**Six-axis industrial robot arm for loading truck axle housings**

**Who needs it**
- Truck-axle plants still load housings into lathes by crane. They order from our catalogue and want one delivery: arm, mounting and gripper.

**Work**
- Rated load on the tool flange: 500 kg, gripper included, with its centre 300 mm ahead of the flange and 250 mm off its axis
- Reach to the wrist centre: 2,826 mm
- Housings up to 250 kg, carried with the hand up to 45° from plumb
- Gripped on two rough round arms, 130 to 170 mm across and 1,320 mm apart; light marks are allowed
- Racks and lathes hold the work up to 1,500 mm above the floor. With the hand hanging plumb, the arm must get there 2,500 mm out from its own upright axis
- Serves machines all round its foot, with no dead sector
- Swings at 80°/s; every other axis turns at 65°/s or more
- Repeats within ±0.2 mm

**Limits**
- Foot within 1,600 × 1,600 mm
- Arm up to 2,700 kg; whole delivery up to 4,000 kg
- Three shifts, coolant mist and chips, up to 45 °C
- The housing stays held if power or air fails
- ISO 10218-1: the three main axes are stopped mechanically at full load, speed and reach

**Fits to**
- Tool pattern ISO 9409-1 with a 200 mm pitch circle
- Our 400 V three-phase cabinet, which holds the amplifiers; 24 V, data bus and air at 6 bar
- The customer's concrete floor

**Business**
- 1,500 a year
- Works cost below €60,000 without the cabinet
- We have the shops of any heavy machine builder: plastics, sheet metal, electronics, machining, gears, welding, light-metal casting and heat treatment. Foundries, forges, extruders, spring makers and drive suppliers deliver the rest. Our largest mill travels 1,270 mm.

The designer's answer:

**Where the shoulder must stand**

The work hangs far below the wrist. From wrist centre to flange I need 290 mm, and from flange to gripped tube 765, so work at 1,500 mm puts the wrist at 2,555. I split the reach into 500 mm from the upright axis to the shoulder, a link arm of 1,300, and a forearm of 1,025 offset by 55, which is 1,026 in a straight line.

With the arm on the floor the shoulder is at 1,045 mm. The wrist must then stand 1,510 above it and gets at best 500 + √(2,326² − 1,510²) = 2,270 mm out. An arm about 180 mm longer would get there, but adds 500 × 9.81 × 0.18 = 0.9 kN m to the shoulder, and its hand would have to bend some 130° from the forearm to hang plumb, where my wrist stops at 120. A pedestal of 950 mm gives 2,758 mm with the same arm. It is a rolled shell, 1,050 mm across and 15 thick, with eight ribs, welded from S235. Twelve M24 anchors stand on a 1,320 circle. The 60 kN m that the shoulder's reducer bears in an emergency alone pull the worst-placed anchor with 4 × 60 / (12 × 1.32) = 15 kN.

**The weight on the second axis**

Stretched out with the hand plumb, the load alone asks 500 × 9.81 × 2.33 = 11.4 kN m of A2. With the arm's own weight I estimate 23. A motor of 80 N m through 225:1 at 85 % holds 15.3 kN m, and the reducer's life is reckoned for a mean of 12. A counterweight 0.9 m behind the shoulder would need 14,400 / (9.81 × 0.9) = 1,630 kg, which breaks the mass limit.

So a hydropneumatic cylinder pulls on a crank of 234 mm. With the link arm level, about 63 kN on a lever of 0.227 m gives 14.3 kN m, close to its best of 14.4, and at no angle is the motor left with more than about 8.8. With the hand tilted, the load's centre moves out by up to √(0.59² + 0.25²) = 0.64 m and adds 3.1 kN m: about 12 remain, below the 15.3. The bore is 80, the rod 40. At the design pressure of 280 bar the barrel, 100 outside, sees 28 × (50² + 40²) / (50² − 40²) = 128 MPa, 0.36 of S355's yield; the fatigue of its welds is still to be worked out.

A1 carries no weight in turning. I estimate 8,500 kg m² stretched out; 25.5 kN m of peak torque brings that to 90°/s in about half a second. The cost aim decides the drives: A1 and A2 share one reducer size, A1 to A3 one motor, and the wrist axes another. All six reducers are bought cycloidal units with preloaded main bearings, whose tilting rating has to be ordered to these loads.

**Keeping the hand light**

A3 bears 500 × 9.81 × 1.026 = 5.0 kN m from the load, and about 6.9 in all with the hand plumb and the load's centre under the wrist. A tilted hand asks up to 10, and the drive holds 16.3. But its life mean is 0.4 × 17.5 = 7.0, so there is nothing to give away. Three wrist motors of 25 kg each at the hand would add about 1 kN m compared with a place behind the elbow. They go behind the elbow, in a row, and drive three concentric shafts. No motor cable then crosses the wrist. For the same reason the forearm is aluminium A356, at 2.6 times less density than iron.

The price is a long gear train. A4 and A5 step down 48:88 before reducers of 109 and 118:1; A6 has 129:1. The rated load asks up to 4,905 N × √(0.59² + 0.25²) = 3.1 kN m of A4 and A5, which hold 5.4 and 5.9, and 1.2 of A6, which holds 3.5. The reducers come last, so play before them is divided. The spur meshes of A5 leave 0.11 mm in all at the work, plus the mitre pair's share. Gear flanks run at up to 19 m/s, so they are case-hardened, honed and run in oil. Five identical bearing cartridges carry the cross shafts.

**Castings that fit the mill**

Column, base, link arm and fork are hollow, curved and stiff; at 1,500 a year patterns pay, and ductile iron is sand-cast with cores. In one piece the link arm would be 1,780 mm long, and its seats could not be milled in our 1,270. I cast the hub apart and join it 360 mm from A2, with nine M20 screws and two dowels. I estimate that the joint stays shut up to 80 kN m, against 55 in a crash. A weak place is the slot in the hub's back where the cylinder's rod enters, so a pad inside thickens the wall there; I have yet to calculate its stress.

**Turning right round, and stopping**

A fixed stop and its buffers would take a sector out of A1's circle. Instead a dog under the column pushes a loose slider along a curved track. The slider gives way by 21° each side, and A1 reaches ±185°.

Stretched out at full load and speed, I estimate 10.5 kJ on A1, 7.5 on A2 and 4.2 on A3. One-shot crush tubes take 150 kN × 80 mm = 12 kJ, 160 × 50 = 8 and 90 × 50 = 4.5. Their torques of 43, 52 and 25 kN m stay below what the reducers bear in an emergency: 60, 60 and 35.

The leads cross A1 in a circular cable chain inside a sheet-metal drum. A converter board on the column reads all six resolvers, so one bus lead crosses in place of six. Two conduits climb the arm, one for the forearm's motors and one for the gripper.

**Holding a rough tube**

A beam of two welded hollow sections carries two bought pneumatic grippers, 1,320 mm apart. Flat jaws would hold by friction alone. I use toothed prisms of 120°. With 4 kN on each of four, the weight must reach 4 × 4 × tan 30° = 9.2 kN before it wedges them open without friction; 280 kg weighs 2.7. The prisms are case-hardened, the fingers aluminium. One housing and the units bend the lower beam with about 1.2 kN m, or 13 MPa if it worked alone.

**Assembly and service**

The pedestal is anchored first, then base, A1 reducer, stop track, drum and column. The link arm arrives with its A2 reducer, then come cylinder and forearm. The wrist is built on the bench and slides in with its three shafts; wheels, motor plate and motors follow from behind. The main motors come out singly, the wrist motors once the hood is off. The arm must be propped before a motor with its brake is removed.

**Check against the brief**

- 500 kg at 2,826 mm: met in holding torque on every axis; the reducers' main bearings are to be tested.
- Housings: met, 280 kg beside a gripper of 220 kg, up to 45° from plumb; even 50° asks only 3.5 kN m of A5, which holds 5.9. With the hand level I allow only 200 kg.
- Tubes: met, 115 to 190 mm, at 1,320 spacing. How deep the teeth mark them: to be tested.
- 2,500 mm out at 1,500 high: met, 2,758.
- No dead sector: met, ±185°.
- Speeds: met, 90°/s on A1 and at least 75 elsewhere, against 80 and 65.
- ±0.2 mm: to be tested.
- Foot: met, 1,440 of 1,600 mm.
- Masses: met by estimate, 2,385 kg for the arm and 3,505 in all, against 2,700 and 4,000.
- Three shifts: to be tested; A3 runs at 6.9 of 7.0 kN m with the hand plumb, at 8.1 if the load's centre is 250 mm further out, and above its life mean while the hand is tilted. So do A4 and A5, at 3.1 against 2.5 and 2.4. The mean over a shift must be worked out, and larger reducers taken where it is too high.
- 45 °C: met by estimate for the cylinder, 244 bar even at 55 °C against 280. The motors' heat and the sealing against mist: to be tested.
- Held without power or air: brakes and check valves are there; to be tested.
- ISO 10218-1: the tubes take 14 % more than I estimate on A1, but only 7 on A2 and A3. Those energies need reckoning from the final masses, and longer tubes if they grow; to be tested. A4 and A6 have no hard stops.
- Tool pattern: met, eleven M12 on 200 mm. Cabinet: I have yet to confirm that ours holds amplifiers of 40 A for each main motor and 17 for each wrist motor. Floor: there are holes for twelve M24 anchors; their hold in the customer's concrete is to be tested.
- Cost: not costed; before release, quotes must show whether it stays below €60,000. Shared drives, identical cartridges and cast housings serve it.

Some weak spots remain. The split link arm weighs more than one casting would. Crash tubes are renewed after each hit. With the tool hose fitted, A4 and A6 must keep within about half a turn each way, so the controller's ±350° has to be narrowed. Honing and the forearm's heat treatment to T6 are put out.

design.py (build123d, millimetres) builds the pieces and their assembly, and ends with product, the parts list, where each made piece names the folder of its shop programs. Its other words: bodies: what moves as one, the first standing still; joins: how the copies of a body hold; joints: a tree, each at 0 in the pose drawn; lifts_off: kept on by its weight, or free to be pulled out; stops: copies that meet at the end of a range; loops: pins that close a linkage; couples: gears, screws, belts and cables; followers: pushed along until they touch; springs: their two ends; cables: drawn only; order: each copy with the way it comes from, and how far; show: about six seconds of the product at work; stands: false if it is held, hung or bolted down; mounted: what a wall, door or bench holds; pushed: stays until it is moved on; yearly: how many are made in a year; spec: the ratings, loads, sizes and flows of such a product; drives: what moves each axis; tools: tool points with their payload. Part 1 of 6:

FILE: design.py
"""Six-axis industrial robot, 500 kg at 2826 mm, on a pedestal and with a beam gripper for axle housings."""
import math
from bisect import bisect
from collections import namedtuple
from functools import cache
from itertools import accumulate

from build123d import *


# ---- Axes
PEDESTAL_H = 950
SHOULDER_X, SHOULDER_Z = 500, 1045
LINK_L, ELBOW_OFFSET, FOREARM_L, HAND_L = 1300, 55, 1025, 290
POSE = {"A1": -60, "A2": -38, "A3": 88, "A4": -4, "A5": 42, "A6": -60}
LIMITS = {"A1": (-185, 185), "A2": (-130, 20), "A3": (-100, 144), "A4": (-350, 350), "A5": (-120, 120), "A6": (-350, 350)}

# ---- Fits, threads, keys and bearings
STOCK = 3  # on the milled faces of castings
LINK_STOCK, LINK_SCATTER = 4, 6  # on the faces and pilot of the link arm and its hub, and how far its cast length may be off
LEAD_IN, SEAL_LEAD = 0.8, (1.5, 5)  # a chamfer; the cone over which a seal is pushed, a side and long
EDGE_BREAK = 0.5  # on cut edges that a hand or a hose meets
PLAY, TIGHT, BEARING_TIGHT = 0.04, 0.04, 0.012  # on the shaft's diameter
SPIGOT_PLAY, SEAT_TIGHT = 0.2, 0.03  # of large milled spigots and seats; of the larger bearings' seats
RING_PLAY = 0.02  # of an outer ring whose inner ring is pressed on; a removable retainer keeps it from creeping
PITCH = {3: 0.5, 4: 0.7, 5: 0.8, 6: 1, 8: 1.25, 10: 1.5, 12: 1.75, 14: 1.5, 16: 2, 20: 2.5, 24: 3, 27: 2, 33: 2}  # M14, M27 and M33 are fine threads
CLEAR = {3: 3.2, 4: 4.5, 5: 5.5, 6: 6.6, 8: 9, 10: 11, 12: 13.5, 16: 17.5, 20: 22, 24: 26}
SMALL_KEY, TUBE_KEY = (6, 6, 22, 3.5), (8, 7, 28, 4)  # DIN 6885 A: width, height, length, depth in the shaft
SPLINE_MODULE, SPLINE_TEETH, SPLINE_SHIFT = 0.8, 22, 0.5  # an involute spline of 20 across, full depth, which fits on its flanks
SPLINE_RELIEF = (16.2, 9)  # diameter and width of the groove in which the hob runs out
SPLINE_BORE, SPLINE_SEAT, SPLINE_PLAY = 17, 13, 0.02  # a hub's bore, the plain seat before its teeth, and their backlash
B6205, B6008, B6017, B6018 = (25, 52, 15), (40, 68, 15), (85, 130, 22), (90, 140, 24)  # bore, outside, width
B61909, B61913, NEEDLE_BEARING, THRUST_BEARING = (45, 68, 12), (65, 90, 13), (20, 26, 20), (20, 35, 4)
SEAT_6205 = B6205[1] - BEARING_TIGHT
# DIN 471, and 472 for the bores: groove, thickness, radial width
CIRCLIPS = {20: (19, 1.2, 2.6), 25: (23.9, 1.2, 3), 52: (55, 2, -4.7), 90: (93.5, 3, -7)}
CLIP_PLAY = 0.1
DOWEL_FLOAT = 1  # each way, of a second dowel in its slot
PLUG_D, PLUG_L = 14, 10
O_RING_DEPTH, O_RING_WIDTH = 0.75, 1.35  # a groove, in cord diameters: squeezed by 25 %, filled to 78 %
GASKET_T, GASKET_GAP = 1, 0.8  # as cut, and as squeezed
HARD_WASHER = (13, 24, 2.5)  # ISO 7089 M12, 300 HV: 70 kN of preload then presses on aluminium with 225 MPa

# ---- Mastering: as an axis creeps through this angle, the pointed feeler of its gauge cartridge dips into a V-notch on the next link and rides out again
MASTERING = {"A1": 30, "A2": -90, "A3": 90, "A4": -60, "A5": 0, "A6": 0}
FEELER_D, FEELER_POINT, FEELER_STROKE = 4, 60, 12
FEELER_REACH = {"A1": 60, "A2": 59, "A3": 22, "A4": 25, "A5": 46, "A6": 12}  # from the cartridge's seat; at rest it passes about 4 or 5 over the notch pin
NOTCH_PIN, NOTCH_DEPTH = (10, 16), 2
NOTCH_PROUD = {"A1": 0, "A2": 3, "A3": LINK_SCATTER, "A4": 3, "A5": 4, "A6": 0}  # a notch pin stands out of cast skin by more than that skin strays
HOLDER_SIZE, HOLDER_NOSE, HOLDER_SCREWS, HOLDER_CHANNEL = (25, 116, 10), 8, [(0, -75), (0, -100)], (16, 1)

# ---- End stops: each crushes a buffer at an even force, under the emergency torque of the axis's reducer
# Stretched out, at full load and speed, with rotor and weight, A1 brings 10.5 kJ, A2 7.5 and A3 4.2; the buffers take 12, 8 and 4.5, at 43, 52 and 25 kN m.
Buffer = namedtuple("Buffer", "d length kilonewtons stroke")
A1_CRASH, A2_CRASH, A3_CRASH = Buffer(42, 120, 150, 80), Buffer(48, 75, 160, 50), Buffer(40, 75, 90, 50)
BUFFER_STUD, BUFFER_EDGE = (10, 12), 4

# ---- Pedestal
FLOOR_W, FLOOR_T, FLOOR_CORNER, ANCHOR_PCD = 1440, 30, 420, 1320
SHELL_R, SHELL_T = 525, 15
TOP_R, TOP_T, MANHOLE_R = 555, 45, 380
SHELL_H = PEDESTAL_H - FLOOR_T - TOP_T
RIBS, RIB_T, RIB_TOP, RIB_FOOT = 8, 20, 25, 165

# ---- Base: z = 0 is its foot
FOOT_R, FOOT_T, FOOT_PCD, FOOT_PAIR = 525, 40, 960, 13
DECK_R, DECK_Z, BASE_H = 443, 225, 433
BULGE_W, BULGE_H = 380, 186
FORK_SLOT_W, FORK_SLOT_H, FORK_SLOT_Z = 280, 85, 90
DRUM_R, DRUM_T, DRUM_Z, DRUM_H = 442.7, 3, 188, 393
DRUM_SCREW_Z, DRUM_SCREWS = 206, (-80, -40, 40, 80)
BOX_ANGLE, BOX_Z, BOX_SIZE, BOX_HOLE, DRUM_WINDOW = -154, 316, (340, 250, 56), 140, 160
SHEET_T, LID_H, LID_GAP, LID_LIFT = 2, 24, 0.3, 3
CONNECTOR_SIZE, CONNECTOR_AT = (150, 160, 48), [(-84, 40), (84, 40)]

# ---- A1's trailing stop: a dog under the column pushes a slider along a track on the base, so that A1 turns more than once round
STOP_R, TRACK_RADII, TRACK_T, TRACK_ANGLE, TRACK_SPAN = 285, (222, 326), 60, 180, 62  # spans are half angles
TRACK_GROOVE, TRACK_END_WALL, SLIDER_SPAN, SLIDER_H, SLIDER_PLAY = (54, 45), 40, 8, 82, 0.3
TRACK_BUFFER_R, TRACK_BUFFER_SLANT, GROOVE_CORNER, TRACK_DOWEL = 288, 12, 10.5, (16, 40)  # a buffer lies along a chord of the groove
DOG_D, DOG_H, DOG_FLOOR, DOG_SOCKET, OVERRUN = 70, 53, 23, 14, 1  # a stop is met OVERRUN degrees past the controller's limit

# ---- Bought drives
Motor = namedtuple("Motor", "square length spigot pcd screw flange shaft shaft_l key socket_z")
MAIN_MOTOR, WRIST_MOTOR = Motor(200, 460, 180, 215, 12, 18, 38, 80, 10, 388), Motor(155, 320, 130, 165, 10, 12, 28, 50, 8, 208)
SOCKET_D, SOCKET_PITCH, LEAD_PLUG_L = (40, 23), (1.5, 1), 50  # M40 power and M23 signal connectors
Reducer = namedtuple("Reducer", "flange body carrier case_pcd case_screws carrier_pcd carrier_screws")
MAIN_REDUCER, A3_REDUCER = Reducer(520, 440, 380, 480, 24, 300, 16), Reducer(395, 335, 300, 365, 24, 240, 20)
A4_REDUCER, A5_REDUCER, A6_REDUCER = Reducer(290, 246, 210, 268, 24, 170, 16), Reducer(268, 236, 190, 254, 24, 152, 18), Reducer(240, 204, 172, 222, 16, 150, 12)
RATIO = {"A1": 200, "A2": 225, "A3": 240, "A4": 109, "A5": 118, "A6": 129}
MAIN_REDUCER_L, SLEEVE_D, INPUT_D, FILLER_AT = 160, 60, 40, [(118, 0)]
MAIN_SEAL, A3_SEAL, SWING_SEAL = (SLEEVE_D, 80, 8), (INPUT_D, 62, 8), (85, 120, 12)  # DIN 3760: shaft, outside, width
A4_HUB_SEAL, A5_HUB_SEAL, COUPLING_SEAL, PLATE_SEAL, WRIST_SEAL = SWING_SEAL, MAIN_SEAL, (42, 62, 8), (50, 72, 8), (45, 62, 8)
SEAL_SLEEVE, STEADY_BUSH = (B6008[0], WRIST_SEAL[0], 17), (20, 25, 25)

# ---- Column: in the base's heights, the shoulder toward +x, the link arm on the -y side
DISC_R, DISC_Z, DISC_TOP = 440, 585, 615
A1_FACE, MAIN_WALL, PILOT_DEPTH = BASE_H + MAIN_REDUCER_L, 45, 8  # the A1 carrier's face, and the wall between carrier and motor
A2_FACE, SKIRT_Y, BARREL_R, BARREL_END = -55, -205, 295, 175
WELL_R, COLUMN_WALL = 178, 18
PIVOT_X, PIVOT_Z, PIVOT_Y = -380, 855, -315
COLUMN_ROWS = [  # x, bottom, top, near side, far side, fullness
    (-470, 690, 956, -286, 180, 4.5), (-260, 630, 980, -265, 198, 4.5), (-150, 570, 1010, -228, 205, 4.5),
    (0, 550, 1075, -207, 205, 4.5), (140, 550, 1165, -204, 204, 4.5), (300, 565, 1250, -198, 190, 4), (470, 630, 1290, -180, 160, 3.2),
    (610, 735, 1250, -140, 115, 2.6), (720, 850, 1150, -80, 60, 2.3)]
COLUMN_ENDS = (120, "z"), (40, "dome")
A2_BUFFER_R, A2_BUFFER_ANGLE = 330, -75
STOP_SLEEVE, STOP_SHANK, STOP_BOSS_D = (50, 70, 55), 90, 84  # a soft sleeve, for a touch at jogging speed, on a pin that is sunk in its boss
DISC_FALL, HARNESS_HOLE = (450, 10), (-280, 265)  # the disc's top falls away from the parting: run and drop
# A bracket on the disc leads both conduits round the lower accumulator, which comes down to the disc as the link arm leans back
HARNESS_BRACKET_T, HARNESS_BRACKET_SCREWS = 10, [(-265, -300), (115, -385)]
HARNESS_CLAMPS = [(-300, -410, -42), (-35, -520, 0), (35, -600, 0)]  # x, y, heading: two for the arm's conduit, one for the tool hose
CONVERTER_AT, CONVERTER_Y, CONVERTER_FEET, CONVERTER_SIZE = (-110, 840), 212, (200, 60), (250, 150, 54)
CONVERTER_WALL, CONVERTER_FLOOR, CONVERTER_DRAFT, CONVERTER_LID_T = 10, 8, 2, 3
BOARD_SIZE, BOARD_FEET, BOARD_Z = (170, 100, 1.6), (120, 60), 14
GLANDS, GLAND_PITCH, GLAND_Z, BUS_GLAND = 7, 24, 21, 5

# ---- The harness in the drum: each lead's diameter, and its radius and angle in the bundle
BUNDLE = {"A1": (20, 21, 0), "A2": (20, 21, 120), "A3": (20, 21, 240), "A4": (14, 21, 60), "A5": (14, 21, 180), "A6": (14, 21, 300),
          "air": (12, 0, 0), "bus": (7, 32, 330), "tool": (9, 31, 150), "earth": (7, 32, 210)}
CHAIN_R, CHAIN_SIZE, CHAIN_ROOM, CHAIN_DROP = 384, (92, 84), (80, 76), 64  # midway between stop track and drum; CHAIN_DROP: from the brackets' seats to the upper run's middle
CHAIN_START, CHAIN_BEND, CHAIN_END, BRACKET_ANGLES = 315, 388, 175, (180, 250)  # about A1, in the column's angles

# ---- Link arm: A2 at the origin, A3 on +x, its back toward +z
HUB_Y, LINK_PARTING, LINK_INNER_Y, LINK_WALL = A2_FACE - MAIN_REDUCER_L, -268, -232, 20
HUB_R, HEAD_R, POCKET_R, POCKET_Y, HUB_PILOT, HEAD_PILOT = 280, 200, 165, -258, 14, 6
LINK_ROWS = [  # x, front, back, outer face
    (-10, -205, 285, -455), (100, -208, 292, -480), (210, -180, 272, -490), (340, -140, 250, -492), (500, -118, 232, -490),
    (700, -110, 215, -485), (940, -120, 202, -476), (1130, -160, 200, -455), (LINK_L + HEAD_R, -HEAD_R, HEAD_R, -425)]
CRANK_X, CRANK_Z, EAR_R, EAR_Y, PIN_SEAT_Y = -49, 229, 80, -452, -440
BALANCER_Y, CLEVIS_W = -370, 76
CLEVIS_END_X, CLEVIS_END_D, CLEVIS_PAD_Z = 72, 100, 255  # the clevis's slot ends in a round window, and a pad inside thickens the back round it
LUG_SIZE, LUG_TIP, LUG_DRAFT, A2_CRASH_Y = (70, 116), 30, 1.5, -249  # a lug ends LUG_TIP outside its buffer's axis
A2_GAUGE_R, A2_GAUGE_ANGLE, HEAD_RIM_Y = 279, -75, -211
A3_LUG_HEEL, A3_LUG_Y, A3_CRASH_Y = 40, -165, -185  # on the inner face
ELBOW_COVER_D, COVER_PILLAR = 300, (6, 8, 35)  # a pillar's thread, stud and height
LINK_CLAMPS = [(155, -494, 48), (938, -486, 40)]
MOUTH_CLAMP = (-428, 44, 36)  # y, x, z inside the mouth
# In one casting of 1780 the link arm's seats can't be milled, so its hub is cast apart and joined flush, by two bulkheads inside
JOINT_X, JOINT_T, JOINT_WAY, JOINT_WAY_AT = 360, (60, 50), 100, (-358, 12)  # the hub's bulkhead and the arm's; the harness's way through both, at y, z
# Nine M20 of class 10.9, driven through the mouth, keep the joint shut up to 80 kN m about A2 and 60 sideways; a crash into the buffers asks 55 and 30
JOINT_SCREWS = [*((y, z) for z in (-72, 128) for y in (-306, -358, -410)), (-306, 80), (-410, 80), (-370, 185)]
JOINT_DOWELS, JOINT_DOWEL, JOINT_SPOT_D = [(-290, 190), (-445, -25)], (20, 60), 40

# ---- Counterbalance: x runs from its pivot along the rod; the piston has room for the 11 degrees that A2 overruns into a buffer
CYLINDER_BORE, CYLINDER_D, CYLINDER_X, MANIFOLD_X, MANIFOLD_T, MANIFOLD_L = 80, 100, 56, 447, 60, 330
ROD_D, ROD_L, ROD_STUD, ROD_END_L, ROD_END_BEARING = 40, 480, (33, 35), 92, (50, 75, 35)
BARREL_SOCKET, BARREL_SPIGOT, WELD_BEVEL = 20, 98, 8
BAND_X, BAND_SIZE = 200, (CYLINDER_D, CYLINDER_D + 1.4, 9)
BARREL_L = MANIFOLD_X + BARREL_SOCKET - CYLINDER_X
ACCUMULATOR_D, ACCUMULATOR_L, ACCUMULATOR_Z = 170, 270, 138
DESIGN_BAR, BURST_BAR = 280, 350
GAUGE_Z, VALVE_Z = 108, -102
EYE_D, EYE_W, PIVOT_D, PIVOT_SHANK = 150, 100, 60, 90
PIVOT_BEARING, PIVOT_RING_W = (PIVOT_D, 90, 44), 36  # GE 60 to ISO 12240-1, and the width of its outer ring
PIVOT_COLLAR = PIVOT_Y - BALANCER_Y - PIVOT_BEARING[2] / 2
ROD_PIN_D, ROD_PIN_L, GLAND_T = 50, 150, 15

# ---- Forearm: the A4 line is its x axis, A3 crosses it at x = 0
FOREARM_REAR, FOREARM_FRONT, FOREARM_WALL = -340, 500, 16
FOREARM_ROWS = [  # x, belly, back, near side, far side, fullness
    (FOREARM_REAR - STOCK, -262, 262, -142, 142, 6), (-230, -252, 268, -142, 142, 5), (-80, -210, 268, -143, 143, 3.8), (60, -172, 248, -144, 144, 3),
    (200, -157, 203, -145, 145, 2.5), (340, -150, 164, -146, 146, 2.15), (450, -146, 147, -146, 146, 2), (FOREARM_FRONT + STOCK, -146, 146, -146, 146, 2)]
A3_CASE_Y, A3_MOTOR_Y, A3_FLOOR_Y, A3_FLOOR_T = -155, 155, -66, 18
A3_STOP_R, A3_STOP_ANGLES, BUFFER_WALL, BUFFER_WEB = 280, (30.5, -26), STOP_SHANK + 12, 34  # the stop pins about A3
WEB_ROOM_Y = 14  # the core in a stop boss's web ends here, and the web one wall further on
BULKHEAD_X, BULKHEAD_T, BULKHEAD_BOSS = -272, 32, 10
MOTOR_PLATE, MOTOR_PITCH = (284, 524, 20), 170
RAIL_POSTS, RAIL_Y, RAIL_T, POST_T = [(-200, 298), (90, 272)], 20, 12, 38
RAIL_CLAMPS, CONDUIT_CLAMPS = [(-189, 459), (429, 392)], [(-270, 420), (10, 376)]
HOOD_X, HOOD_Z, HOOD_SIZE, HOOD_T = -715, 65, (230, 520, 120), 3
CLAMP_H, CONDUIT_D = 45, 54
ROOT_L, ROOT_PILOT = 90, 200

# ---- Wrist: its centre is the origin
FORK_REAR, NECK_R, NECK_BORE, PRONG_R = -385, 122, 130, 122
NEAR_FACE, NEAR_INNER, FAR_INNER, FAR_FACE = -155, -124, 145, 180
CROSS_X, THROAT_X, A5_BUFFER_Z, A5_BUFFER_WALL = -240, -150, 92, 20  # CROSS_X is the cross shafts' axis
COVER_REAR, COVER_R, COVER_H, COVER_SEAT = -335, 120, 58, 14
SWING_R, SWING_NEAR, SWING_FAR, NOSE_R, NOSE_X = 135, -118, 95, 120, 220
FLANGE_D, FLANGE_T, FLANGE_PILOT = 228, 28, 5
TOOL_PCD, TOOL_PILOT, TOOL_DOWEL = 200, 125, 12  # ISO 9409-1-200, with eleven M12

# ---- Wrist gearing
MODULE, PINION_TEETH, WHEEL_TEETH, GEAR_W, BACKLASH = 2.5, 48, 88, 22, 0.15
MITRE_MODULE, SMALL_MITRE, LARGE_MITRE = 3, 24, 40
CARTRIDGE_D, CARTRIDGE_L, CARTRIDGE_FLANGE, CARTRIDGE_PCD = 85, 95, (124, 10), 106
STUB_D, STUB_L, GEAR_SEAT, GEAR_Z = 20, 28, 24, 18
IDLER_SEAT, MITRE_SHIM_T = GEAR_Z + 2, 3
A4_TUBE, A5_TUBE, A6_ROD = (61, 45, -216, 555), (41, 25, -258, FOREARM_L - 304 - MITRE_SHIM_T), (21, 0, -308, FOREARM_L + CROSS_X - 32)  # stock: outside, bore, from, to
A4_WHEEL_X, A5_WHEEL_X, COUPLING_X = -304, -334, -356

# ---- Gripper: z = 0 is the tool flange's face, x runs along the beam
ADAPTER, PAD = (400, 240, 30), (400, 184, 20)  # pad, spacers and risers reach the beams' webs
UPPER_BEAM, LOWER_BEAM, UPPER_WALL, BEAM_WALL = (1400, 200, 100), (1480, 300, 80), 5, 4
SPACER, SPACER_FOOT, SPACER_X = (300, 80, 40), (380, 85, 5), (-550, -330, 330, 550)
FOOT_GUSSET, END_RIB, END_LUG, END_Y = (34, 38, 6), (20, 130, 20), (40, 80, 10), 85
SETTING_SCREW, SETTING_Z = (12, 45), 55  # two of them set the lower beam along the upper one before the frame is welded
STATION_X, RISER, STATION_PLATE = 660, (140, 300, 48), (160, 370, 12)
CLAMP_UNIT_H, JAW_Y, JAW_STROKE, FINGER_T, FINGER_L = 235, 150, 45, 60, 280
FINGER_INSIDE, FINGER_BACK, JAW_PAD_AT = -45, 65, -175
JAW_PAD, VEE_W, VEE_SLOPE, VEE_RELIEF = (FINGER_T, 160, 40), 100, 30, (41, 20)  # a prism of 120 degrees for tubes of 115 to 190; its relief's width and floor
TOOTH_PITCH, TOOTH_DEPTH = 4, 1.5  # across the prism's flanks
CAMERA, CAMERA_PLATE, VALVE_X = (512, 81, 94), (200, 255, 6), -350


# ======== Faces, patterns and features
def top(z, x=0, y=0):
    return Plane((x, y, z), (1, 0, 0), (0, 0, 1))


def bottom(z, x=0, y=0):
    return Plane((x, y, z), (1, 0, 0), (0, 0, -1))


def near(y, x=0, z=0):
    return Plane((x, y, z), (1, 0, 0), (0, -1, 0))


def far(y, x=0, z=0):
    return Plane((x, y, z), (1, 0, 0), (0, 1, 0))


def front(x, y=0, z=0):
    return Plane((x, y, z), (0, 1, 0), (1, 0, 0))


def rear(x, y=0, z=0):
    return Plane((x, y, z), (0, 1, 0), (-1, 0, 0))


def polar(r, angle):
    return r * math.cos(math.radians(angle)), r * math.sin(math.radians(angle))


def radial(r, angle, z, on=Plane.XY):
    """The face that looks outward from a round body."""
    return Plane(on.location * Plane((*polar(r, angle), z), (*polar(1, angle + 90), 0), (*polar(1, angle), 0)).location)


def on_circle(face, r, angle):
    """A place on a face, with its x along the circle."""
    return Plane(face.location * Pos(polar(r, angle)) * Rot(Z=angle + 90))


def ring(pcd, count, start=None):
    return [polar(pcd / 2, (180 / count if start is None else start) + 360 * k / count) for k in range(count)]


def corners(length, width):
    return [(u * length / 2, v * width / 2) for u, v in ((1, 1), (-1, 1), (-1, -1), (1, -1))]


CENTRE, CHAMFER = [(0, 0)], "chamfer"
UP, DOWN = (Align.CENTER, Align.CENTER, Align.MIN), (Align.CENTER, Align.CENTER, Align.MAX)
Holes = namedtuple("Holes", "face at d depth thread sink reamed fine", defaults=(0, None, False, None))  # sink: a counterbore's diameter and depth; fine: a pitch
Seat = namedtuple("Seat", "face d depth")  # a machined bore with a lead-in
Slot = namedtuple("Slot", "face d depth")  # for a dowel, with a lead-in; it runs along the face's x


def tapped(face, at, d, length):
    return Holes(face, at, d, length + 3 * PITCH[d], length)


def hole_and_slot(dowels):
    """Of two dowels, one stands in a reamed hole and one in a slot that points at it, so that their distance may stray"""
    first, second = (dowels.face.from_local_coords(at) for at in dowels.at)
    return dowels._replace(at=dowels.at[:1]), Slot(Plane(second, second - first, dowels.face.z_dir), dowels.d, dowels.depth)


def outline(points, on=Plane.XY):
    """A sketch through corners (u, v), or (u, v, radius) where they are round."""
    with BuildSketch(on) as sketch:
        with BuildLine():
            Polyline(*[p[:2] for p in points], close=True)
        make_face()
        for u, v, radius in (p for p in points if len(p) == 3):
            fillet(sketch.vertices().sort_by_distance((u, v, 0))[0], radius)
    return sketch.sketch


def oblong(length, width, radius, on=Plane.XY):
    with BuildSketch(on) as sketch:
        RectangleRounded(length, width, radius)
    return sketch.sketch


def turn(points, on=Plane.XY, mode=Mode.ADD):
    """Revolves a half section (r, z) about the face's normal."""
    revolve(outline(broken(points), Plane(on.origin, on.x_dir, -on.y_dir)), Axis(on.origin, on.z_dir), mode=mode)


def boss(face, d, depth, draft=3, mode=Mode.ADD):
    """A cast boss that ends at the face and widens into the wall behind it."""
    turn([(0, 0), (d / 2, 0), (d / 2 + depth * math.tan(math.radians(draft)), -depth), (0, -depth)], face, mode)


def spot_face(face, d, height=STOCK + 1):
    with Locations(face):
        Cylinder(d / 2, height, align=UP, mode=Mode.SUBTRACT)


def bore(*seats):
    for face, d, depth in seats:
        turn([(0, 0), (d / 2 + LEAD_IN, 0), (d / 2, -LEAD_IN), (d / 2, -depth), (0, -depth)], face, Mode.SUBTRACT)


def drill(*patterns):
    for holes in patterns:
        steps = [(holes.d, holes.thread), (holes.d - (holes.fine or PITCH[holes.d]), holes.depth)] if holes.thread else [(holes.d, holes.depth)]
        with Locations(holes.face), Locations(*holes.at):
            for d, depth in steps + ([holes.sink] if holes.sink else []):
                Cylinder(d / 2, depth, align=DOWN, mode=Mode.SUBTRACT)


def dowel_seats(dowels):
    hole, (face, d, depth) = hole_and_slot(dowels)
    bore(Seat(Plane(hole.face.location * Pos(hole.at[0])), d, depth))
    for width, length, taper in ((d, depth, 0), (d + 2 * LEAD_IN, LEAD_IN, 45)):
        with BuildSketch(face) as slot:
            SlotCenterToCenter(2 * DOWEL_FLOAT, width)
        extrude(slot.sketch, -length, taper=taper, mode=Mode.SUBTRACT)


def rod(d, start, end, on=Plane.XY, mode=Mode.ADD):
    with Locations(on.offset(start)):
        Cylinder(d / 2, end - start, align=UP, mode=mode)


def groove(d, z, width, depth=6):
    turn([(d / 2, z), (d / 2 + depth, z), (d / 2 + depth, z + width), (d / 2, z + width)], mode=Mode.SUBTRACT)


def clip_groove(d, z, side=1):
    """The groove of a circlip that lies on one side of the face at z: diameter, from, width."""
    width = CIRCLIPS[d][1] + CLIP_PLAY
    return CIRCLIPS[d][0], z if side > 0 else z - width, width


def seal_lead(r, z, side=1):
    """The two corners of the cone on a shaft that ends at z."""
    return [(r, z - side * SEAL_LEAD[1]), (r - SEAL_LEAD[0], z)]


def keyseat(key, d, z):
    """The seat of a key in a shaft along z, on its +x side."""
    width, _, length, depth = key
    with BuildSketch(radial(d / 2 - depth, 0, z)) as seat:
        SlotOverall(length, width, rotation=90)
    extrude(seat.sketch, depth + 1, mode=Mode.SUBTRACT)


def keyway_reach(key, d):
    return d / 2 + key[1] - key[3] + 0.3


def keyway(key, d, start, end, angle=0):
    with Locations(Location((0, 0, start), (0, 0, angle))):
        Box(keyway_reach(key, d), key[0], end - start, align=(Align.MIN, Align.CENTER, Align.MIN), mode=Mode.SUBTRACT)


def break_outline(plate, axis=Axis.Z):
    """Breaks the edges round both faces of a plate."""
    faces = plate.faces().sort_by(axis)
    chamfer(faces[0].outer_wire().edges() + faces[-1].outer_wire().edges(), EDGE_BREAK)


def broken(points, size=LEAD_IN):
    """A half section whose corners marked CHAMFER are broken."""
    out = []
    for before, point, after in zip(points[-1:] + points[:-1], points, points[1:] + points[:1]):
        if point[2:] == (CHAMFER,):
            out += [tuple(Vector(point[:2]) + (Vector(other[:2]) - Vector(point[:2])).normalized() * size)[:2] for other in (before, after)]
        else:
            out.append(point)
    return out


# ======== Sculpted bodies
def cross_section(x, y0, y1, z0, z1, n, mid, slope, side):
    """The outline across X at x: y0 to y1 wide at height mid, z0 to z1 high. n: 2 an ellipse, 3 full, 6 nearly square; (above, below) if they differ. Both halves lean in from mid by slope, the draft."""
    y, half, edges = (y0 + y1) / 2, (y1 - y0) / 2, []
    for high, power in zip((z1 - mid, z0 - mid), n if isinstance(n, tuple) else (n, n)):
        if abs(high) < 1e-6:
            edges.append(Edge.make_line((x, y1, mid), (x, y0, mid)))
            continue
        lean = min(slope * abs(high), 0.6 * half)
        turns = [k * math.pi / 400 for k in range(401)]
        rise = [abs(math.sin(t)) ** (2 / power) if 0 < k < 400 else 0 for k, t in enumerate(turns)]
        fine = [Vector(x, y + (half - lean * r) * math.copysign(abs(math.cos(t)) ** (2 / power), math.cos(t)), mid + high * r) for t, r in zip(turns, rise)]
        run = [0, *accumulate((b - a).length for a, b in zip(fine, fine[1:]))]
        spots = [(bisect(run, s := run[-1] * k / 12) - 1, s) for k in range(1, 12)]
        points = [fine[0], *(fine[i] + (fine[i + 1] - fine[i]) * ((s - run[i]) / (run[i + 1] - run[i])) for i, s in spots), fine[-1]]
        ways = [Vector(0, -lean, way * high).normalized() * (run[-1] / 12) for way in (1, -1)]
        edges.append(Edge.make_spline(points, ways, parameters=list(range(13)), scale=False))
    return Wire([edges[side < 0], Edge.make_line((x, y0, mid), (x, y1, mid))] if side else edges)


def rounded(s, depth, how):
    """Rows that close the end s over depth: a "dome", a barrel about "y" or "z" (which narrows at its tip, for draft), or "flat" with an edge of that radius."""
    x, y0, y1, z0, z1, n, mid = s
    y, out = (y0 + y1) / 2, []
    for f in (0.12, 0.2, 0.3, 0.4, 0.5, 0.6, 0.7, 0.8, 0.87, 0.93, 0.97, 0.99, 1):
        fy, fz = {"dome": (f, f), "y": (1, f), "z": (f, 1 - (1 - f) ** 4 * 1.3), "flat": (1, 1)}[how]
        edge = abs(depth) * (1 - f) * (how == "flat")
        out.append((x + depth * (1 - math.sqrt(1 - f * f)), y + (y0 - y) * fy + edge, y + (y1 - y) * fy - edge, mid + (z0 - mid) * fz + edge, mid + (z1 - mid) * fz - edge, n, mid))
    return out


def even(rows):
    """Rows at even steps, on curves that pass through the given ones and never overshoot them: a loft through uneven sections bulges."""
    flat = [(*r[:5], *(r[5] if isinstance(r[5], tuple) else (r[5], r[5])), r[6]) for r in rows]
    steps = [math.hypot(b[0] - a[0], max(abs(v - u) for u, v in zip(a[1:5], b[1:5]))) for a, b in zip(flat, flat[1:])]
    rates = [[(v - u) / h for u, v in zip(a, b)] for a, b, h in zip(flat, flat[1:], steps)]
    slopes = [rates[0], *([2 * p * q / (p + q) if p * q > 0 else 0 for p, q in zip(a, b)] for a, b in zip(rates, rates[1:])), rates[-1]]
    out, count = [], min(max(round(sum(steps) / 45), 16), 32)
    for i in range(count):
        s, k = i * sum(steps) / (count - 1), 0
        while k < len(steps) - 1 and s > steps[k]:
            s, k = s - steps[k], k + 1
        t, h = s / steps[k], steps[k]
        r = [(1 + 2 * t) * (1 - t) ** 2 * a + t * (1 - t) ** 2 * h * p + t * t * (3 - 2 * t) * b + t * t * (t - 1) * h * q for a, b, p, q in zip(flat[k], flat[k + 1], slopes[k], slopes[k + 1])]
        out.append((*r[:5], (r[5], r[6]), r[7]))
    return out


def laid(rows, wall, start, end, past):
    rows = [(*r[:5], r[5] if len(r) > 5 else 2.5, r[6] if len(r) > 6 else (r[3] + r[4]) / 2) for r in rows]
    if wall:
        slope = lambda k, i: (rows[min(k + 1, len(rows) - 1)][i] - rows[max(k - 1, 0)][i]) / (rows[min(k + 1, len(rows) - 1)][0] - rows[max(k - 1, 0)][0])
        rows = [(r[0], *(r[i] + wall * math.hypot(1, slope(k, i)) * (1 if i % 2 else -1) for i in range(1, 5)), *r[5:]) for k, r in enumerate(rows)]
    for way, how in ((1, start), (-1, end)):
        first, rest = (rows[0], rows[1:]) if way > 0 else (rows[-1], rows[-2::-1])
        first = (first[0] + way * (wall if how else -past * bool(wall)), *first[1:])
        rows = ((rounded(first, way * max(how[0] - wall, 1), how[1]) if how else [first]) + rest)[::way]
    return even(rows)


def body(rows, wall=0.0, start=None, end=None, side=0, past=1.0, draft=1.5, at=Plane.XY):
    """A smooth solid along X through rows (x, y0, y1, z0, z1, n, mid); n and mid may be left off; mid = z0 (a flat bottom) is for solid bodies with square or dome ends only.
    start, end: (depth, "dome", "y", "z" or "flat") closes that end inside the first or last x, round or with an edge radius, and the next row lies further in than depth; None cuts it square and leaves it open.
    With wall: the room inside, which runs past an open end. side: 1 or -1 gives only what lies above or below mid; a room then reaches 1 past it, so that a half shell is the one less the other. at: where X, Y and Z lie."""
    rows = [(*r[:6], r[6] - side * bool(wall)) for r in laid(rows, wall, start, end, past)]
    near = [(rows[max(k - 1, 0)], rows[min(k + 1, len(rows) - 1)]) for k in range(len(rows))]
    steep = [min(math.hypot(1, max(abs(b[1] - a[1]), abs(b[2] - a[2])) / (b[0] - a[0])), 4) for a, b in near]
    return Solid.make_loft([at * cross_section(*r, math.tan(math.radians(draft)) * s, side) for r, s in zip(rows, steep)])


def upright(rows):
    """Rows of a body whose parting is the XZ plane."""
    return [(x, z0, z1, -y1, -y0, n, 0) for x, z0, z1, y0, y1, n in rows]


def facetted_core(rows, wall, start, end):
    """The room inside an upright body, as a core box built of staves gives it"""
    sections = [Plane.XZ * cross_section(*row, 0.026, 0) for row in laid(rows, wall, start, end, 0)[2::2]]
    return Solid.make_loft([Wire.make_polygon([edge @ (k / 12) for edge in section.order_edges() for k in range(12)]) for section in sections], ruled=True)


# ======== Castings as they leave the sand: the outer body, and the room that cores keep free
@cache
def base_skin():
    with BuildPart() as bulges:
        turn([(0, 20), (FOOT_R - 3, 20), (FOOT_R - 4, FOOT_T + 6, 20), (DECK_R + 12, BULGE_H, 8), (0, BULGE_H)])
        arm, reach = BULGE_W / 2, FOOT_R + 20
        cross = [p for k in range(4) for p in (Vector(reach, -arm).rotate(Axis.Z, 90 * k), Vector(reach, arm).rotate(Axis.Z, 90 * k), Vector(arm, arm).rotate(Axis.Z, 90 * k))]
        extrude(outline([(p.X, p.Y) for p in cross], Plane.XY.rotated((0, 0, 45))), DECK_Z, taper=4, mode=Mode.INTERSECT)
    with BuildPart() as skin:
        turn([(0, -STOCK), (FOOT_R, -STOCK), (FOOT_R, 0), (FOOT_R - 1, FOOT_T, 4), (DECK_R + 2.4, FOOT_T, 6), (DECK_R - 1, DECK_Z, 4), (302, DECK_Z, 20), (268, BASE_H + STOCK),
              (217, BASE_H + STOCK), (216, BASE_H - 16, 3), (0, BASE_H - 16)])
        add(bulges.part)
    return skin.part


@cache
def base_room():
    reach = FOOT_R + 10
    with BuildPart() as room:  # open below, with eight ribs
        turn([(0, -STOCK), (420, -STOCK), (416, DECK_Z - 22, 20), (278, DECK_Z - 22, 30), (246, BASE_H - 50, 12), (205, BASE_H - 50, 10), (195, BASE_H - 36, 10), (0, BASE_H - 36)])
        with BuildPart(mode=Mode.PRIVATE) as rib:
            loft([oblong(20, 14, 4, top(50, 424)), oblong(160, 20, 4, top(DECK_Z - 10, 354))])
        with PolarLocations(0, 8, 22.5):
            add(rib.part, mode=Mode.SUBTRACT)
        for angle in range(45, 360, 90):  # slots for a fork lift
            extrude(oblong(FORK_SLOT_W, FORK_SLOT_H, 30, radial(reach, angle, FORK_SLOT_Z)), 380 - reach)
    return room.part


def shoulder(y):
    return far(y, SHOULDER_X, SHOULDER_Z)


A2_BUFFER_AT = (SHOULDER_X + polar(A2_BUFFER_R, A2_BUFFER_ANGLE)[0], SHOULDER_Z + polar(A2_BUFFER_R, A2_BUFFER_ANGLE)[1])
CONVERTER_FACE, DOG_BOSS = far(CONVERTER_Y, *CONVERTER_AT), top(DISC_TOP + 28, STOP_R)
BARREL = [(0, SKIRT_Y), (BARREL_R - 5, SKIRT_Y, 8), (BARREL_R, 0), (BARREL_R - 1, 28, 90), (WELL_R + 24, BARREL_END, 14), (0, BARREL_END)]


@cache
def column_skin():
    run, edge = DISC_FALL[0], DISC_TOP - DISC_FALL[1]
    with BuildPart() as disc:
        with Locations(top(DISC_Z)):
            Cylinder(DISC_R, DISC_TOP - DISC_Z + 1, align=UP)
        extrude(outline([(-run, DISC_Z - 1), (run, DISC_Z - 1), (run, edge), (0, DISC_TOP), (-run, edge)], Plane.YZ), run, both=True, mode=Mode.INTERSECT)
    with BuildPart() as skin:
        add(body(upright(COLUMN_ROWS), start=COLUMN_ENDS[0], end=COLUMN_ENDS[1], at=Plane.XZ))
        split(bisect_by=top(DISC_Z + 5))
        add(disc.part)
        turn([(0, DISC_Z + 10), (290, DISC_Z + 10), (235, 650, 90), (185, 790), (0, 790)])
        turn(BARREL, shoulder(0))
        boss(near(PIVOT_Y - STOCK, PIVOT_X, PIVOT_Z), 116, 200, 2)
        boss(near(HUB_Y - STOCK, *A2_BUFFER_AT), STOP_BOSS_D, STOCK - HUB_Y + 2, 2)
        loft([oblong(CONVERTER_FEET[0] + more, CONVERTER_FEET[1] + more, more / 2, CONVERTER_FACE.offset(out)) for out, more in ((STOCK, 24), (-24, 40))])
        turn([(0, SKIRT_Y - 1), (270, SKIRT_Y - 1), (266, A2_FACE - PILOT_DEPTH, 10), (188, A2_FACE - PILOT_DEPTH), (187, A2_FACE - STOCK), (0, A2_FACE - STOCK)], shoulder(0), Mode.SUBTRACT)
    return skin.part


@cache
def column_room():
    floor, wall = A1_FACE + MAIN_WALL + STOCK, A2_FACE + MAIN_WALL + STOCK
    with BuildPart() as room:
        add(facetted_core(upright(COLUMN_ROWS), COLUMN_WALL, *COLUMN_ENDS))
        split(bisect_by=top(DISC_TOP))
        turn([(0, SKIRT_Y - 10), (BARREL_R - 7, SKIRT_Y - 10), (BARREL_R - 4, 26, 90), (WELL_R, BARREL_END + 35), (0, BARREL_END + 35)], shoulder(0), Mode.SUBTRACT)
        turn([(0, DISC_TOP), (240, DISC_TOP, 6), (212, 660, 60), (WELL_R, 750), (WELL_R, 1300), (0, 1300)])
        boss(top(floor), 2 * WELL_R - 10, 30, 25, Mode.SUBTRACT)
        turn([(0, wall), (WELL_R - 5, wall), (WELL_R + 20, wall - 28, 10), (272, wall - 28, 14), (272, 22, 50), (WELL_R, BARREL_END - 12), (WELL_R, BARREL_END + 30), (0, BARREL_END + 30)], shoulder(0))
        boss(DOG_BOSS, 50, 30, 38, Mode.SUBTRACT)
        boss(far(PIVOT_Y + PIVOT_SHANK + 2, PIVOT_X, PIVOT_Z), 104, 80, 6, Mode.SUBTRACT)
        rod(PIVOT_D - 2 * STOCK, -STOCK - 1, PIVOT_SHANK + 5, far(PIVOT_Y, PIVOT_X, PIVOT_Z))
    return room.part


LINK_SECTIONS = [(x, z0, z1, -LINK_INNER_Y, -y, (5, 4), -LINK_PARTING) for x, z0, z1, y in LINK_ROWS]
A2_GAUGE_AT, HUB_BACK = polar(A2_GAUGE_R, A2_GAUGE_ANGLE), LINK_PARTING - 4


def buffer_places(r, pins, buffer):
    """Where an axis's two buffers stand on the link arm. Each looks along x, on a chord of the stop pins' circle, at its pin as that overruns."""
    half = math.degrees(math.asin((buffer.length + STOP_SLEEVE[1] / 2) / 2 / r))
    return [Rot(Z=pin - side * (OVERRUN + 2 * half)) * Pos(r, 0) * Rot(Z=side * (90 + half)) for pin, side in zip(pins, (1, -1))]


def lug_taper(y, buffer_y):
    return (y - buffer_y) * math.tan(math.radians(LUG_DRAFT))


A2_LUGS = buffer_places(A2_BUFFER_R, [A2_BUFFER_ANGLE + limit for limit in LIMITS["A2"]], A2_CRASH)
A3_LUG_SIDES = buffer_places(A3_STOP_R, [A3_STOP_ANGLES[k] - LIMITS["A3"][k] for k in (1, 0)], A3_CRASH)
A2_CRASH_SEATS = [Plane(near(A2_CRASH_Y).location * lug * Rot(Y=90 + LUG_DRAFT)) for lug in A2_LUGS]
A3_CRASH_SEATS = [Plane(near(A3_CRASH_Y, LINK_L).location * side * Rot(Y=90 + LUG_DRAFT)) for side in A3_LUG_SIDES]


def a2_lug_outline(lug, side, y, less):
    thickness, length = LUG_SIZE
    return oblong(thickness - 2 * less, length - 2 * less, 12 - less, Plane(near(y).location * lug * Pos(-thickness / 2, side * (length / 2 - LUG_TIP))))


def a3_lug_outline(y):
    """A wedge between its two buffers."""
    less, (first, second) = lug_taper(y, A3_CRASH_Y), A3_LUG_SIDES
    tip, heel = LUG_TIP - less, A3_LUG_HEEL - less
    points = [(side * Pos(-less, v)).position for side, v in ((first, -tip), (first, heel), (second, -heel), (second, tip))]
    return outline([(p.X, p.Y, 10 - less) for p in points], near(y, LINK_L))


def ear_outline(y, less):
    """The counterbalance's ear, which runs out into the link arm's back."""
    r, tip = EAR_R - less, 300
    touch = math.degrees(math.acos(r / tip))
    with BuildSketch(Plane(near(y, CRANK_X, CRANK_Z).location * Rot(Z=-3))) as sketch:
        with BuildLine():
            ThreePointArc(polar(r, touch), (-r, 0), polar(r, -touch))
            Polyline(polar(r, -touch), (tip, 0), polar(r, touch))
        make_face()
    return sketch.sketch


@cache
def link_skin():
    face, rim_y, floor = HUB_Y + LINK_STOCK, HEAD_RIM_Y + LINK_STOCK, HUB_Y - HEAD_PILOT
    hub, head = MAIN_REDUCER.body / 2 - LINK_STOCK, A3_REDUCER.carrier / 2 + LINK_SCATTER
    with BuildPart() as skin:
        add(body(LINK_SECTIONS, end=(HEAD_R, "z"), at=Plane.XZ))
        turn([(0, HUB_Y - HUB_PILOT), (hub, HUB_Y - HUB_PILOT), (hub + 0.4, face), (262, face), (264, HUB_Y - 6), (HUB_R - 2, HUB_Y - 8, 6), (HUB_R, LINK_PARTING),
              (HUB_R - 3, HUB_BACK), (0, HUB_BACK)], far(0))
        turn([(0, floor - 3), (84, floor - 3), (91, floor + LINK_STOCK), (head, floor + LINK_STOCK), (head + 1, rim_y), (172, rim_y), (186, POCKET_Y), (0, POCKET_Y)], far(0, LINK_L))
        turn([(0, HUB_Y - 10), (9, HUB_Y - 10), (10, LINK_PARTING), (9, HUB_BACK), (0, HUB_BACK)], far(0, *A2_GAUGE_AT))
        loft([ear_outline(y, less) for y, less in ((LINK_INNER_Y - 9, 4), (LINK_PARTING, 0), (EAR_Y + 14, 4), (EAR_Y + 4, 8), (EAR_Y, 16))], ruled=True)
        for lug, side in zip(A2_LUGS, (1, -1)):  # stop lugs
            loft([*(a2_lug_outline(lug, side, y, lug_taper(y, A2_CRASH_Y)) for y in (HUB_Y - 12, LINK_PARTING)), a2_lug_outline(lug, side, LINK_PARTING - 3, 0.5)], ruled=True)
        loft([a3_lug_outline(y) for y in (A3_LUG_Y, LINK_PARTING)])
        for x, y, z in LINK_CLAMPS:
            boss(near(y, x, z), 50, 22, 20)
        boss(far(PIN_SEAT_Y, CRANK_X, CRANK_Z), 100, 30, 6, Mode.SUBTRACT)
        with BuildPart(mode=Mode.SUBTRACT):  # the rim is scooped under the harness's loop
            rod(450, -200, 130, Plane((LINK_L + 60, -560, -150), z_dir=(0.45, 0.25, -0.9)))
            split(bisect_by=Plane((LINK_L - 160, -447, -80), z_dir=(0.45, -0.08, -0.9)))
    return skin.part


@cache
def link_room():
    with BuildPart() as room:
        add(body(LINK_SECTIONS[:-1] + [(LINK_L - 40, -165, 175, *LINK_SECTIONS[-1][3:])], LINK_WALL, past=3, at=Plane.XZ))
        boss(near(LINK_PARTING - 5), 2 * HUB_R - 20, 40, 30, Mode.SUBTRACT)
        boss(near(EAR_Y - 20, CRANK_X, CRANK_Z), 2 * EAR_R - 16, 220, 1, Mode.SUBTRACT)
        boss(near(POCKET_Y - 4, LINK_L), 2 * POCKET_R + 10, 20, 45, Mode.SUBTRACT)
        boss(far(*MOUTH_CLAMP), 36, 30, 8, Mode.SUBTRACT)
        loft([oblong(200 + more, 140 + more, 65 + more / 2, top(CLEVIS_PAD_Z + rise, CLEVIS_END_X - 30, BALANCER_Y)) for rise, more in ((0, 0), (30, 36))], mode=Mode.SUBTRACT)
        with BuildSketch(front(JOINT_X + JOINT_T[1], *JOINT_WAY_AT)):  # the joint's bulkheads
            Rectangle(2 * HUB_R, 2 * HUB_R)
            Circle(JOINT_WAY / 2, mode=Mode.SUBTRACT)
        extrude(amount=-sum(JOINT_T) - STOCK, mode=Mode.SUBTRACT)
        seat = POCKET_Y - LINK_STOCK
        turn([(0, POCKET_Y + 12), (90, POCKET_Y + 12), (100, seat), (140, seat), (145, POCKET_Y + 4), (POCKET_R - 3, POCKET_Y + 4, 4), (POCKET_R + 2, -500), (0, -500)], far(0, LINK_L))
        with BuildSketch(near(-330, LINK_L - 85, 25)):  # the harness leaves here
            Ellipse(135, 122)
        extrude(amount=170)
        extrude(outline([(-150, 120), (-40, 120), (25, 190, 30), (25, 225, 30), (CLEVIS_END_X, 240), (CLEVIS_END_X, 330), (-150, 330)], near(BALANCER_Y)), CLEVIS_W / 2, both=True)
        rod(CLEVIS_END_D, CLEVIS_PAD_Z - 20, 330, top(0, CLEVIS_END_X, BALANCER_Y))
        turn([(0, EAR_Y - 20), (20, EAR_Y - 20), (20, LINK_PARTING), (0, LINK_PARTING)], far(0, CRANK_X, CRANK_Z))
    return room.part


@cache
def link_casting(side):
    """The skin and the room of the hub (-1) or of the arm (1), each with stock on its face of the joint."""
    end = (front if side > 0 else rear)(JOINT_X - side * LINK_STOCK)
    return link_skin().split(end), link_room().split(end.offset(-10))


def elbow(y):
    return far(y, 0, ELBOW_OFFSET)


A3_BUFFER_FACES = [near(A3_CASE_Y, x, ELBOW_OFFSET + z) for x, z in (polar(A3_STOP_R, angle) for angle in A3_STOP_ANGLES)]

@cache
def forearm_skin():
    with BuildPart() as skin:
        add(body(upright(FOREARM_ROWS), at=Plane.XZ))
        turn([(0, A3_CASE_Y - STOCK), (200, A3_CASE_Y - STOCK), (204, 0), (190, 50, 60), (132, A3_MOTOR_Y + STOCK), (0, A3_MOTOR_Y + STOCK)], elbow(0))
        for face, angle in zip(A3_BUFFER_FACES, A3_STOP_ANGLES):  # the stop pins' bosses, each with a web to the reducer's
            turn([(0, A3_CASE_Y - STOCK), (STOP_BOSS_D / 2, A3_CASE_Y - STOCK), (STOP_BOSS_D / 2 + 4, 0), (STOP_BOSS_D / 2 + 2, 35, 25), (0, 35)], far(0, face.origin.X, face.origin.Z))
            loft([oblong(A3_STOP_R - 150 + more, 80 + more, 30, Plane(face.location * Rot(Z=angle) * Pos(90 - A3_STOP_R / 2, 0, z)))
                  for z, more in ((-3, 0), (A3_CASE_Y, 10), (A3_CASE_Y - WEB_ROOM_Y - FOREARM_WALL, 0))], ruled=True)
            boss(far(A3_CASE_Y + STOP_SHANK - STOCK, face.origin.X, face.origin.Z), STOP_SLEEVE[0] - 10, STOP_SHANK + 4, 1.5, Mode.SUBTRACT)
        for x, z in RAIL_POSTS:
            loft([oblong(64 - less, 100 - less, 18, near(y, x, z - 30)) for y, less in ((RAIL_Y - POST_T, 2), (0, 0), (RAIL_Y, 2))], ruled=True)
        boss(elbow(A3_FLOOR_Y), A3_REDUCER.body - 2 * STOCK - 4, 100, 1.2, Mode.SUBTRACT)
    return skin.part


@cache
def forearm_room():
    with BuildPart() as room:
        add(body(upright(FOREARM_ROWS), FOREARM_WALL, at=Plane.XZ))
        split(bisect_by=front(BULKHEAD_X + BULKHEAD_T))
        split(bisect_by=rear(FOREARM_FRONT - 40))
        boss(elbow(A3_FLOOR_Y + A3_FLOOR_T), A3_REDUCER.body + 30, 110, 10, Mode.SUBTRACT)
        boss(near(A3_MOTOR_Y - 40, 0, ELBOW_OFFSET), 244, 30, 25, Mode.SUBTRACT)
        boss(front(BULKHEAD_X + BULKHEAD_T + BULKHEAD_BOSS), 146, BULKHEAD_BOSS + 1, 15, Mode.SUBTRACT)
        for face, angle in zip(A3_BUFFER_FACES, A3_STOP_ANGLES):
            inner, outer = 190 - A3_STOP_R, STOP_BOSS_D / 2 - 14
            extrude(oblong(outer - inner, 54, 26, Plane(face.location * Rot(Z=angle) * Pos((inner + outer) / 2, 0, -BUFFER_WEB))), A3_CASE_Y + BUFFER_WEB - WEB_ROOM_Y)
            boss(face.offset(-BUFFER_WALL).rotated((180, 0, 0)), STOP_BOSS_D - 4, BUFFER_WALL, 1, Mode.SUBTRACT)
        rod(A3_SEAL[1] - 16, A3_FLOOR_Y - STOCK - 1, 0, elbow(0))
        rod(64, 0, A3_MOTOR_Y + STOCK + 1, elbow(0))
        extrude(oblong(240, 478, 90, front(FOREARM_REAR - STOCK - 1)), BULKHEAD_X - FOREARM_REAR + 1)
        rod(A4_HUB_SEAL[1] - 2 * STOCK, BULKHEAD_X - STOCK - 1, BULKHEAD_X + BULKHEAD_T + BULKHEAD_BOSS + 1, front(0))
        rod(ROOT_PILOT - 2 * STOCK, -41, STOCK + 1, front(FOREARM_FRONT))
    return room.part


def cover_outline(on, less=0, rear_less=0):
    """Round about the wrist centre, and blunt at the rear."""
    r, x = COVER_R - less, COVER_REAR + rear_less
    with BuildSketch(on) as sketch:
        with BuildLine():
            ThreePointArc((0, -r), (r, 0), (0, r))
            FilletPolyline((0, r), (x + 4, r), (x, 0), radius=r / 2)
            FilletPolyline((x, 0), (x + 4, -r), (0, -r), radius=r / 2)
        make_face()
    return sketch.sketch


# Back and belly stay inside the wrist root's screw circle: a straight driver reaches each screw along them as A4 is turned.
FORK_ROWS = [(FORK_REAR - STOCK, -NECK_R, NECK_R, -NECK_R, NECK_R, 2, 0), (-355, -NECK_R, NECK_R, -NECK_R, NECK_R, 2, 0), (-315, -138, 152, -124, 124, 2.8, 0),
             (-255, -150, 174, -125, 125, 5, 0), (-150, -151, 176, -128, 128, 7, 0), (131, -151, 176, -131, 131, 7, 0)]
THROAT_SLOPE = LIMITS["A5"][1] - 90
THROAT_FACES = [Plane((THROAT_X - A5_BUFFER_Z * math.tan(math.radians(THROAT_SLOPE)), 0, side * A5_BUFFER_Z), (0, 1, 0),
                      (math.cos(math.radians(THROAT_SLOPE)), 0, side * math.sin(math.radians(THROAT_SLOPE)))) for side in (1, -1)]


@cache
def fork_skin():
    with BuildPart() as skin:
        add(body(FORK_ROWS, end=(131, "y")))
        extrude(cover_outline(near(NEAR_FACE - STOCK), COVER_R - PRONG_R), -70)
        extrude(cover_outline(far(FAR_FACE + STOCK), COVER_R - PRONG_R), -95)
    return skin.part


@cache
def fork_gap():
    slope = 200 * math.tan(math.radians(LIMITS["A5"][1] - 90))
    with BuildPart() as room:
        extrude(outline([(THROAT_X, 0, 40), (THROAT_X - slope, -200), (200, -200), (200, 200), (THROAT_X - slope, 200)], near(NEAR_INNER)), FAR_INNER + 2 - NEAR_INNER, (0, 1, 0))
        fillet(room.edges().filter_by(lambda e: e.center().X < THROAT_X and abs(e.center().Z) < 190 and abs((e % 0).Y) < 0.1), 12)
        boss(near(FAR_INNER - STOCK), A5_REDUCER.carrier - 8, 6, 30, Mode.SUBTRACT)
    return room.part


@cache
def fork_room():
    with BuildPart() as room:
        extrude(outline([(-345, -66, 10), (-290, -104, 20), (-226, -104, 20), (-166, 0, 20), (-226, 104, 20), (-290, 104, 20), (-345, 66, 10)], near(0)), 150, both=True)
        extrude(outline([(-350, -63), (-312, -122, 15), (-160, -122), (-160, 145), (-305, 145, 15), (-350, 63)]), 110, both=True, mode=Mode.INTERSECT)
        for face in THROAT_FACES:  # a boss behind each buffer's hole keeps it blind toward the oil
            boss(Plane(face.location * Rot(X=180)).offset(A5_BUFFER_WALL), 12, 8, 65, Mode.SUBTRACT)
        rod(NECK_BORE - 2 * STOCK, FORK_REAR - STOCK - 1, -330, front(0))
        rod(CARTRIDGE_D - 2 * STOCK, NEAR_FACE - STOCK - 1, FAR_FACE + STOCK + 1, far(0, CROSS_X))
    return room.part


@cache
def swing_skin():
    with BuildPart() as skin:
        turn([(0, SWING_NEAR - STOCK), (76, SWING_NEAR - STOCK), (80, SWING_NEAR + 3), (SWING_R, SWING_NEAR + 3, 22), (SWING_R, SWING_FAR + STOCK), (0, SWING_FAR + STOCK)], far(0))
        turn([(0, 20), (90, 20), (106, 125, 60), (NOSE_R, 155, 30), (NOSE_R, NOSE_X + STOCK), (0, NOSE_X + STOCK)], front(0))
    return skin.part


@cache
def swing_room():
    pocket, seat = A5_REDUCER.body / 2 - STOCK, SWING_SEAL[1] / 2 - 4
    with BuildPart() as room:
        turn([(0, SWING_NEAR - STOCK - 1), (seat, SWING_NEAR - STOCK - 1), (seat, -79), (72, -79, 4), (84, -97, 4), (118, -97, 12), (118, 38, 10), (pocket, 52),
              (pocket, SWING_FAR + STOCK + 1), (0, SWING_FAR + STOCK + 1)], far(0))
        extrude(oblong(124, 168, 60, front(30, -16)), 98)
        rod(CARTRIDGE_D - 2 * STOCK, 100, NOSE_X, front(0))
        rod(A6_REDUCER.body - 2 * STOCK, -NEAR_FACE + STOCK, NOSE_X + STOCK + 1, front(0))
    return room.part


@cache
def cover_skin():
    with BuildPart() as skin:
        loft([cover_outline(top(z), less, rear_less) for z, less, rear_less in ((-STOCK, 0, 0), (16, 2, 2), (33, 9.5, 6), (47, 27, 14), (55.5, 52, 24), (COVER_H, 74, 36))])
    return skin.part


@cache
def cover_room():
    with BuildPart() as room:
        loft([cover_outline(top(z), less, rear_less) for z, less, rear_less in ((-STOCK - 1, 27, 26), (16, 29, 27), (34, 38, 28.5), (44, 50, 30))])
    return room.part


@cache
def converter_skin():  # z = 0 is the rim, and the floor lies above it
    length, width, height = CONVERTER_SIZE
    more = 2 * STOCK * math.tan(math.radians(CONVERTER_DRAFT))
    with BuildPart() as skin:
        extrude(oblong(length + more, width + more, 14, top(-STOCK)), height + STOCK, taper=CONVERTER_DRAFT)
        fillet(skin.edges().group_by(Axis.Z)[-1], 3)
    return skin.part


@cache
def converter_room():
    length, width, height = CONVERTER_SIZE
    with BuildPart() as room:
        extrude(oblong(length - 2 * CONVERTER_WALL, width - 2 * CONVERTER_WALL, 12, top(-STOCK - 1)), height - CONVERTER_FLOOR + STOCK + 4, taper=CONVERTER_DRAFT)
        fillet(room.edges().group_by(Axis.Z)[-1], 3)
        for feet, z, d in ((BOARD_FEET, BOARD_Z, 7), (CONVERTER_FEET, CONVERTER_FLOOR, 12)):
            for at in corners(*feet):
                boss(bottom(height - z - 2, *at), d, z, 6, Mode.SUBTRACT)
    return room.part


# ======== Pedestal
FOOT_BOLTS = [polar(FOOT_PCD / 2, 90 * k + side * FOOT_PAIR) for k in range(4) for side in (-1, 1)]
FOOT_DOWELS = ring(FOOT_PCD, 2, 90)
FLOOR_HOLES = [Holes(top(FLOOR_T), ring(ANCHOR_PCD, 12)[:6], CLEAR[24], FLOOR_T)]
TOP_HOLES = [Holes(top(TOP_T), FOOT_BOLTS, 24, TOP_T, TOP_T), Holes(top(TOP_T), FOOT_DOWELS, 20, TOP_T, reamed=True)]


@cache
def make_floor_plate():
    half, cut = FLOOR_W / 2, FLOOR_W / 2 - FLOOR_CORNER
    with BuildPart() as plate:
        extrude(outline([(half, 0), (half, cut), (cut, half), (-cut, half), (-half, cut), (-half, 0)]), FLOOR_T)
        chamfer(plate.edges().group_by(Axis.Z)[-1].sort_by(Axis.Y)[1:], EDGE_BREAK)
        rod(2 * MANHOLE_R, 0, FLOOR_T, mode=Mode.SUBTRACT)
        drill(*FLOOR_HOLES)
    return plate.part


def half_shell(r, thickness, height):
    with BuildSketch() as half:
        Circle(r + thickness)
        Circle(r, mode=Mode.SUBTRACT)
        split(bisect_by=Plane.YZ)
    extrude(half.sketch, height)


@cache
def make_pedestal_shell():
    with BuildPart() as shell:
        half_shell(SHELL_R - SHELL_T, SHELL_T, SHELL_H)
    return shell.part


@cache
def make_pedestal_rib():
    with BuildPart() as rib:
        extrude(outline([(0, 0), (RIB_FOOT, 0), (RIB_FOOT, 30), (RIB_TOP, SHELL_H), (0, SHELL_H)]), RIB_T)
        chamfer(rib.edges().filter_by(Plane.XY).sort_by(Axis.X)[-4:], EDGE_BREAK)
    return rib.part


def make_pedestal_top():
    with BuildPart() as plate:
        rod(2 * TOP_R, 0, TOP_T)
        break_outline(plate)
        rod(2 * MANHOLE_R, 0, TOP_T, mode=Mode.SUBTRACT)
        drill(*TOP_HOLES)
    return plate.part


# ======== Base, drum and boxes
def case_ring(reducer):
    return ring(reducer.case_pcd, reducer.case_screws)


def carrier_ring(reducer):
    return ring(reducer.carrier_pcd, reducer.carrier_screws)


def plug_holes(face, at, depth):
    return Holes(face, at, PLUG_D, depth, min(depth, PLUG_L + 6))


def gauge_hole(face, depth):
    return Holes(face, CENTRE, 8, depth, depth)


def notch_hole(axis, face):
    """It starts at the notch pin's top; the feeler travels along the face's x."""
    return Holes(face.offset(NOTCH_PROUD[axis]), CENTRE, NOTCH_PIN[0], NOTCH_PIN[1] + 1, reamed=True)


def holder_holes(face):
    return tapped(face, HOLDER_SCREWS, 6, 12)


BASE_SEAT = Seat(top(BASE_H), MAIN_REDUCER.body, 12)
BASE_RING = tapped(top(BASE_H), case_ring(MAIN_REDUCER), 16, 34)
BASE_BOLTS = Holes(top(FOOT_T), FOOT_BOLTS, CLEAR[24], FOOT_T, sink=(50, 2))
BASE_DOWELS = Holes(bottom(0), FOOT_DOWELS, 20, FOOT_T, reamed=True)
BASE_DRAIN = Holes(top(BASE_H - 16), [(150, 0)], PLUG_D, 20, 20)  # its plug goes in from below, and is reached through a fork slot
CHAIN_FEET = [polar(CHAIN_R + side * 34, CHAIN_START - 3) for side in (-1, 1)]
CHAIN_ANCHOR = tapped(top(DECK_Z).rotated((0, 0, POSE["A1"])), CHAIN_FEET, 8, 15)
BASE_EARTH, SPOT_D = tapped(top(DECK_Z - 2, *polar(385, 175)), CENTRE, 8, 13), 36
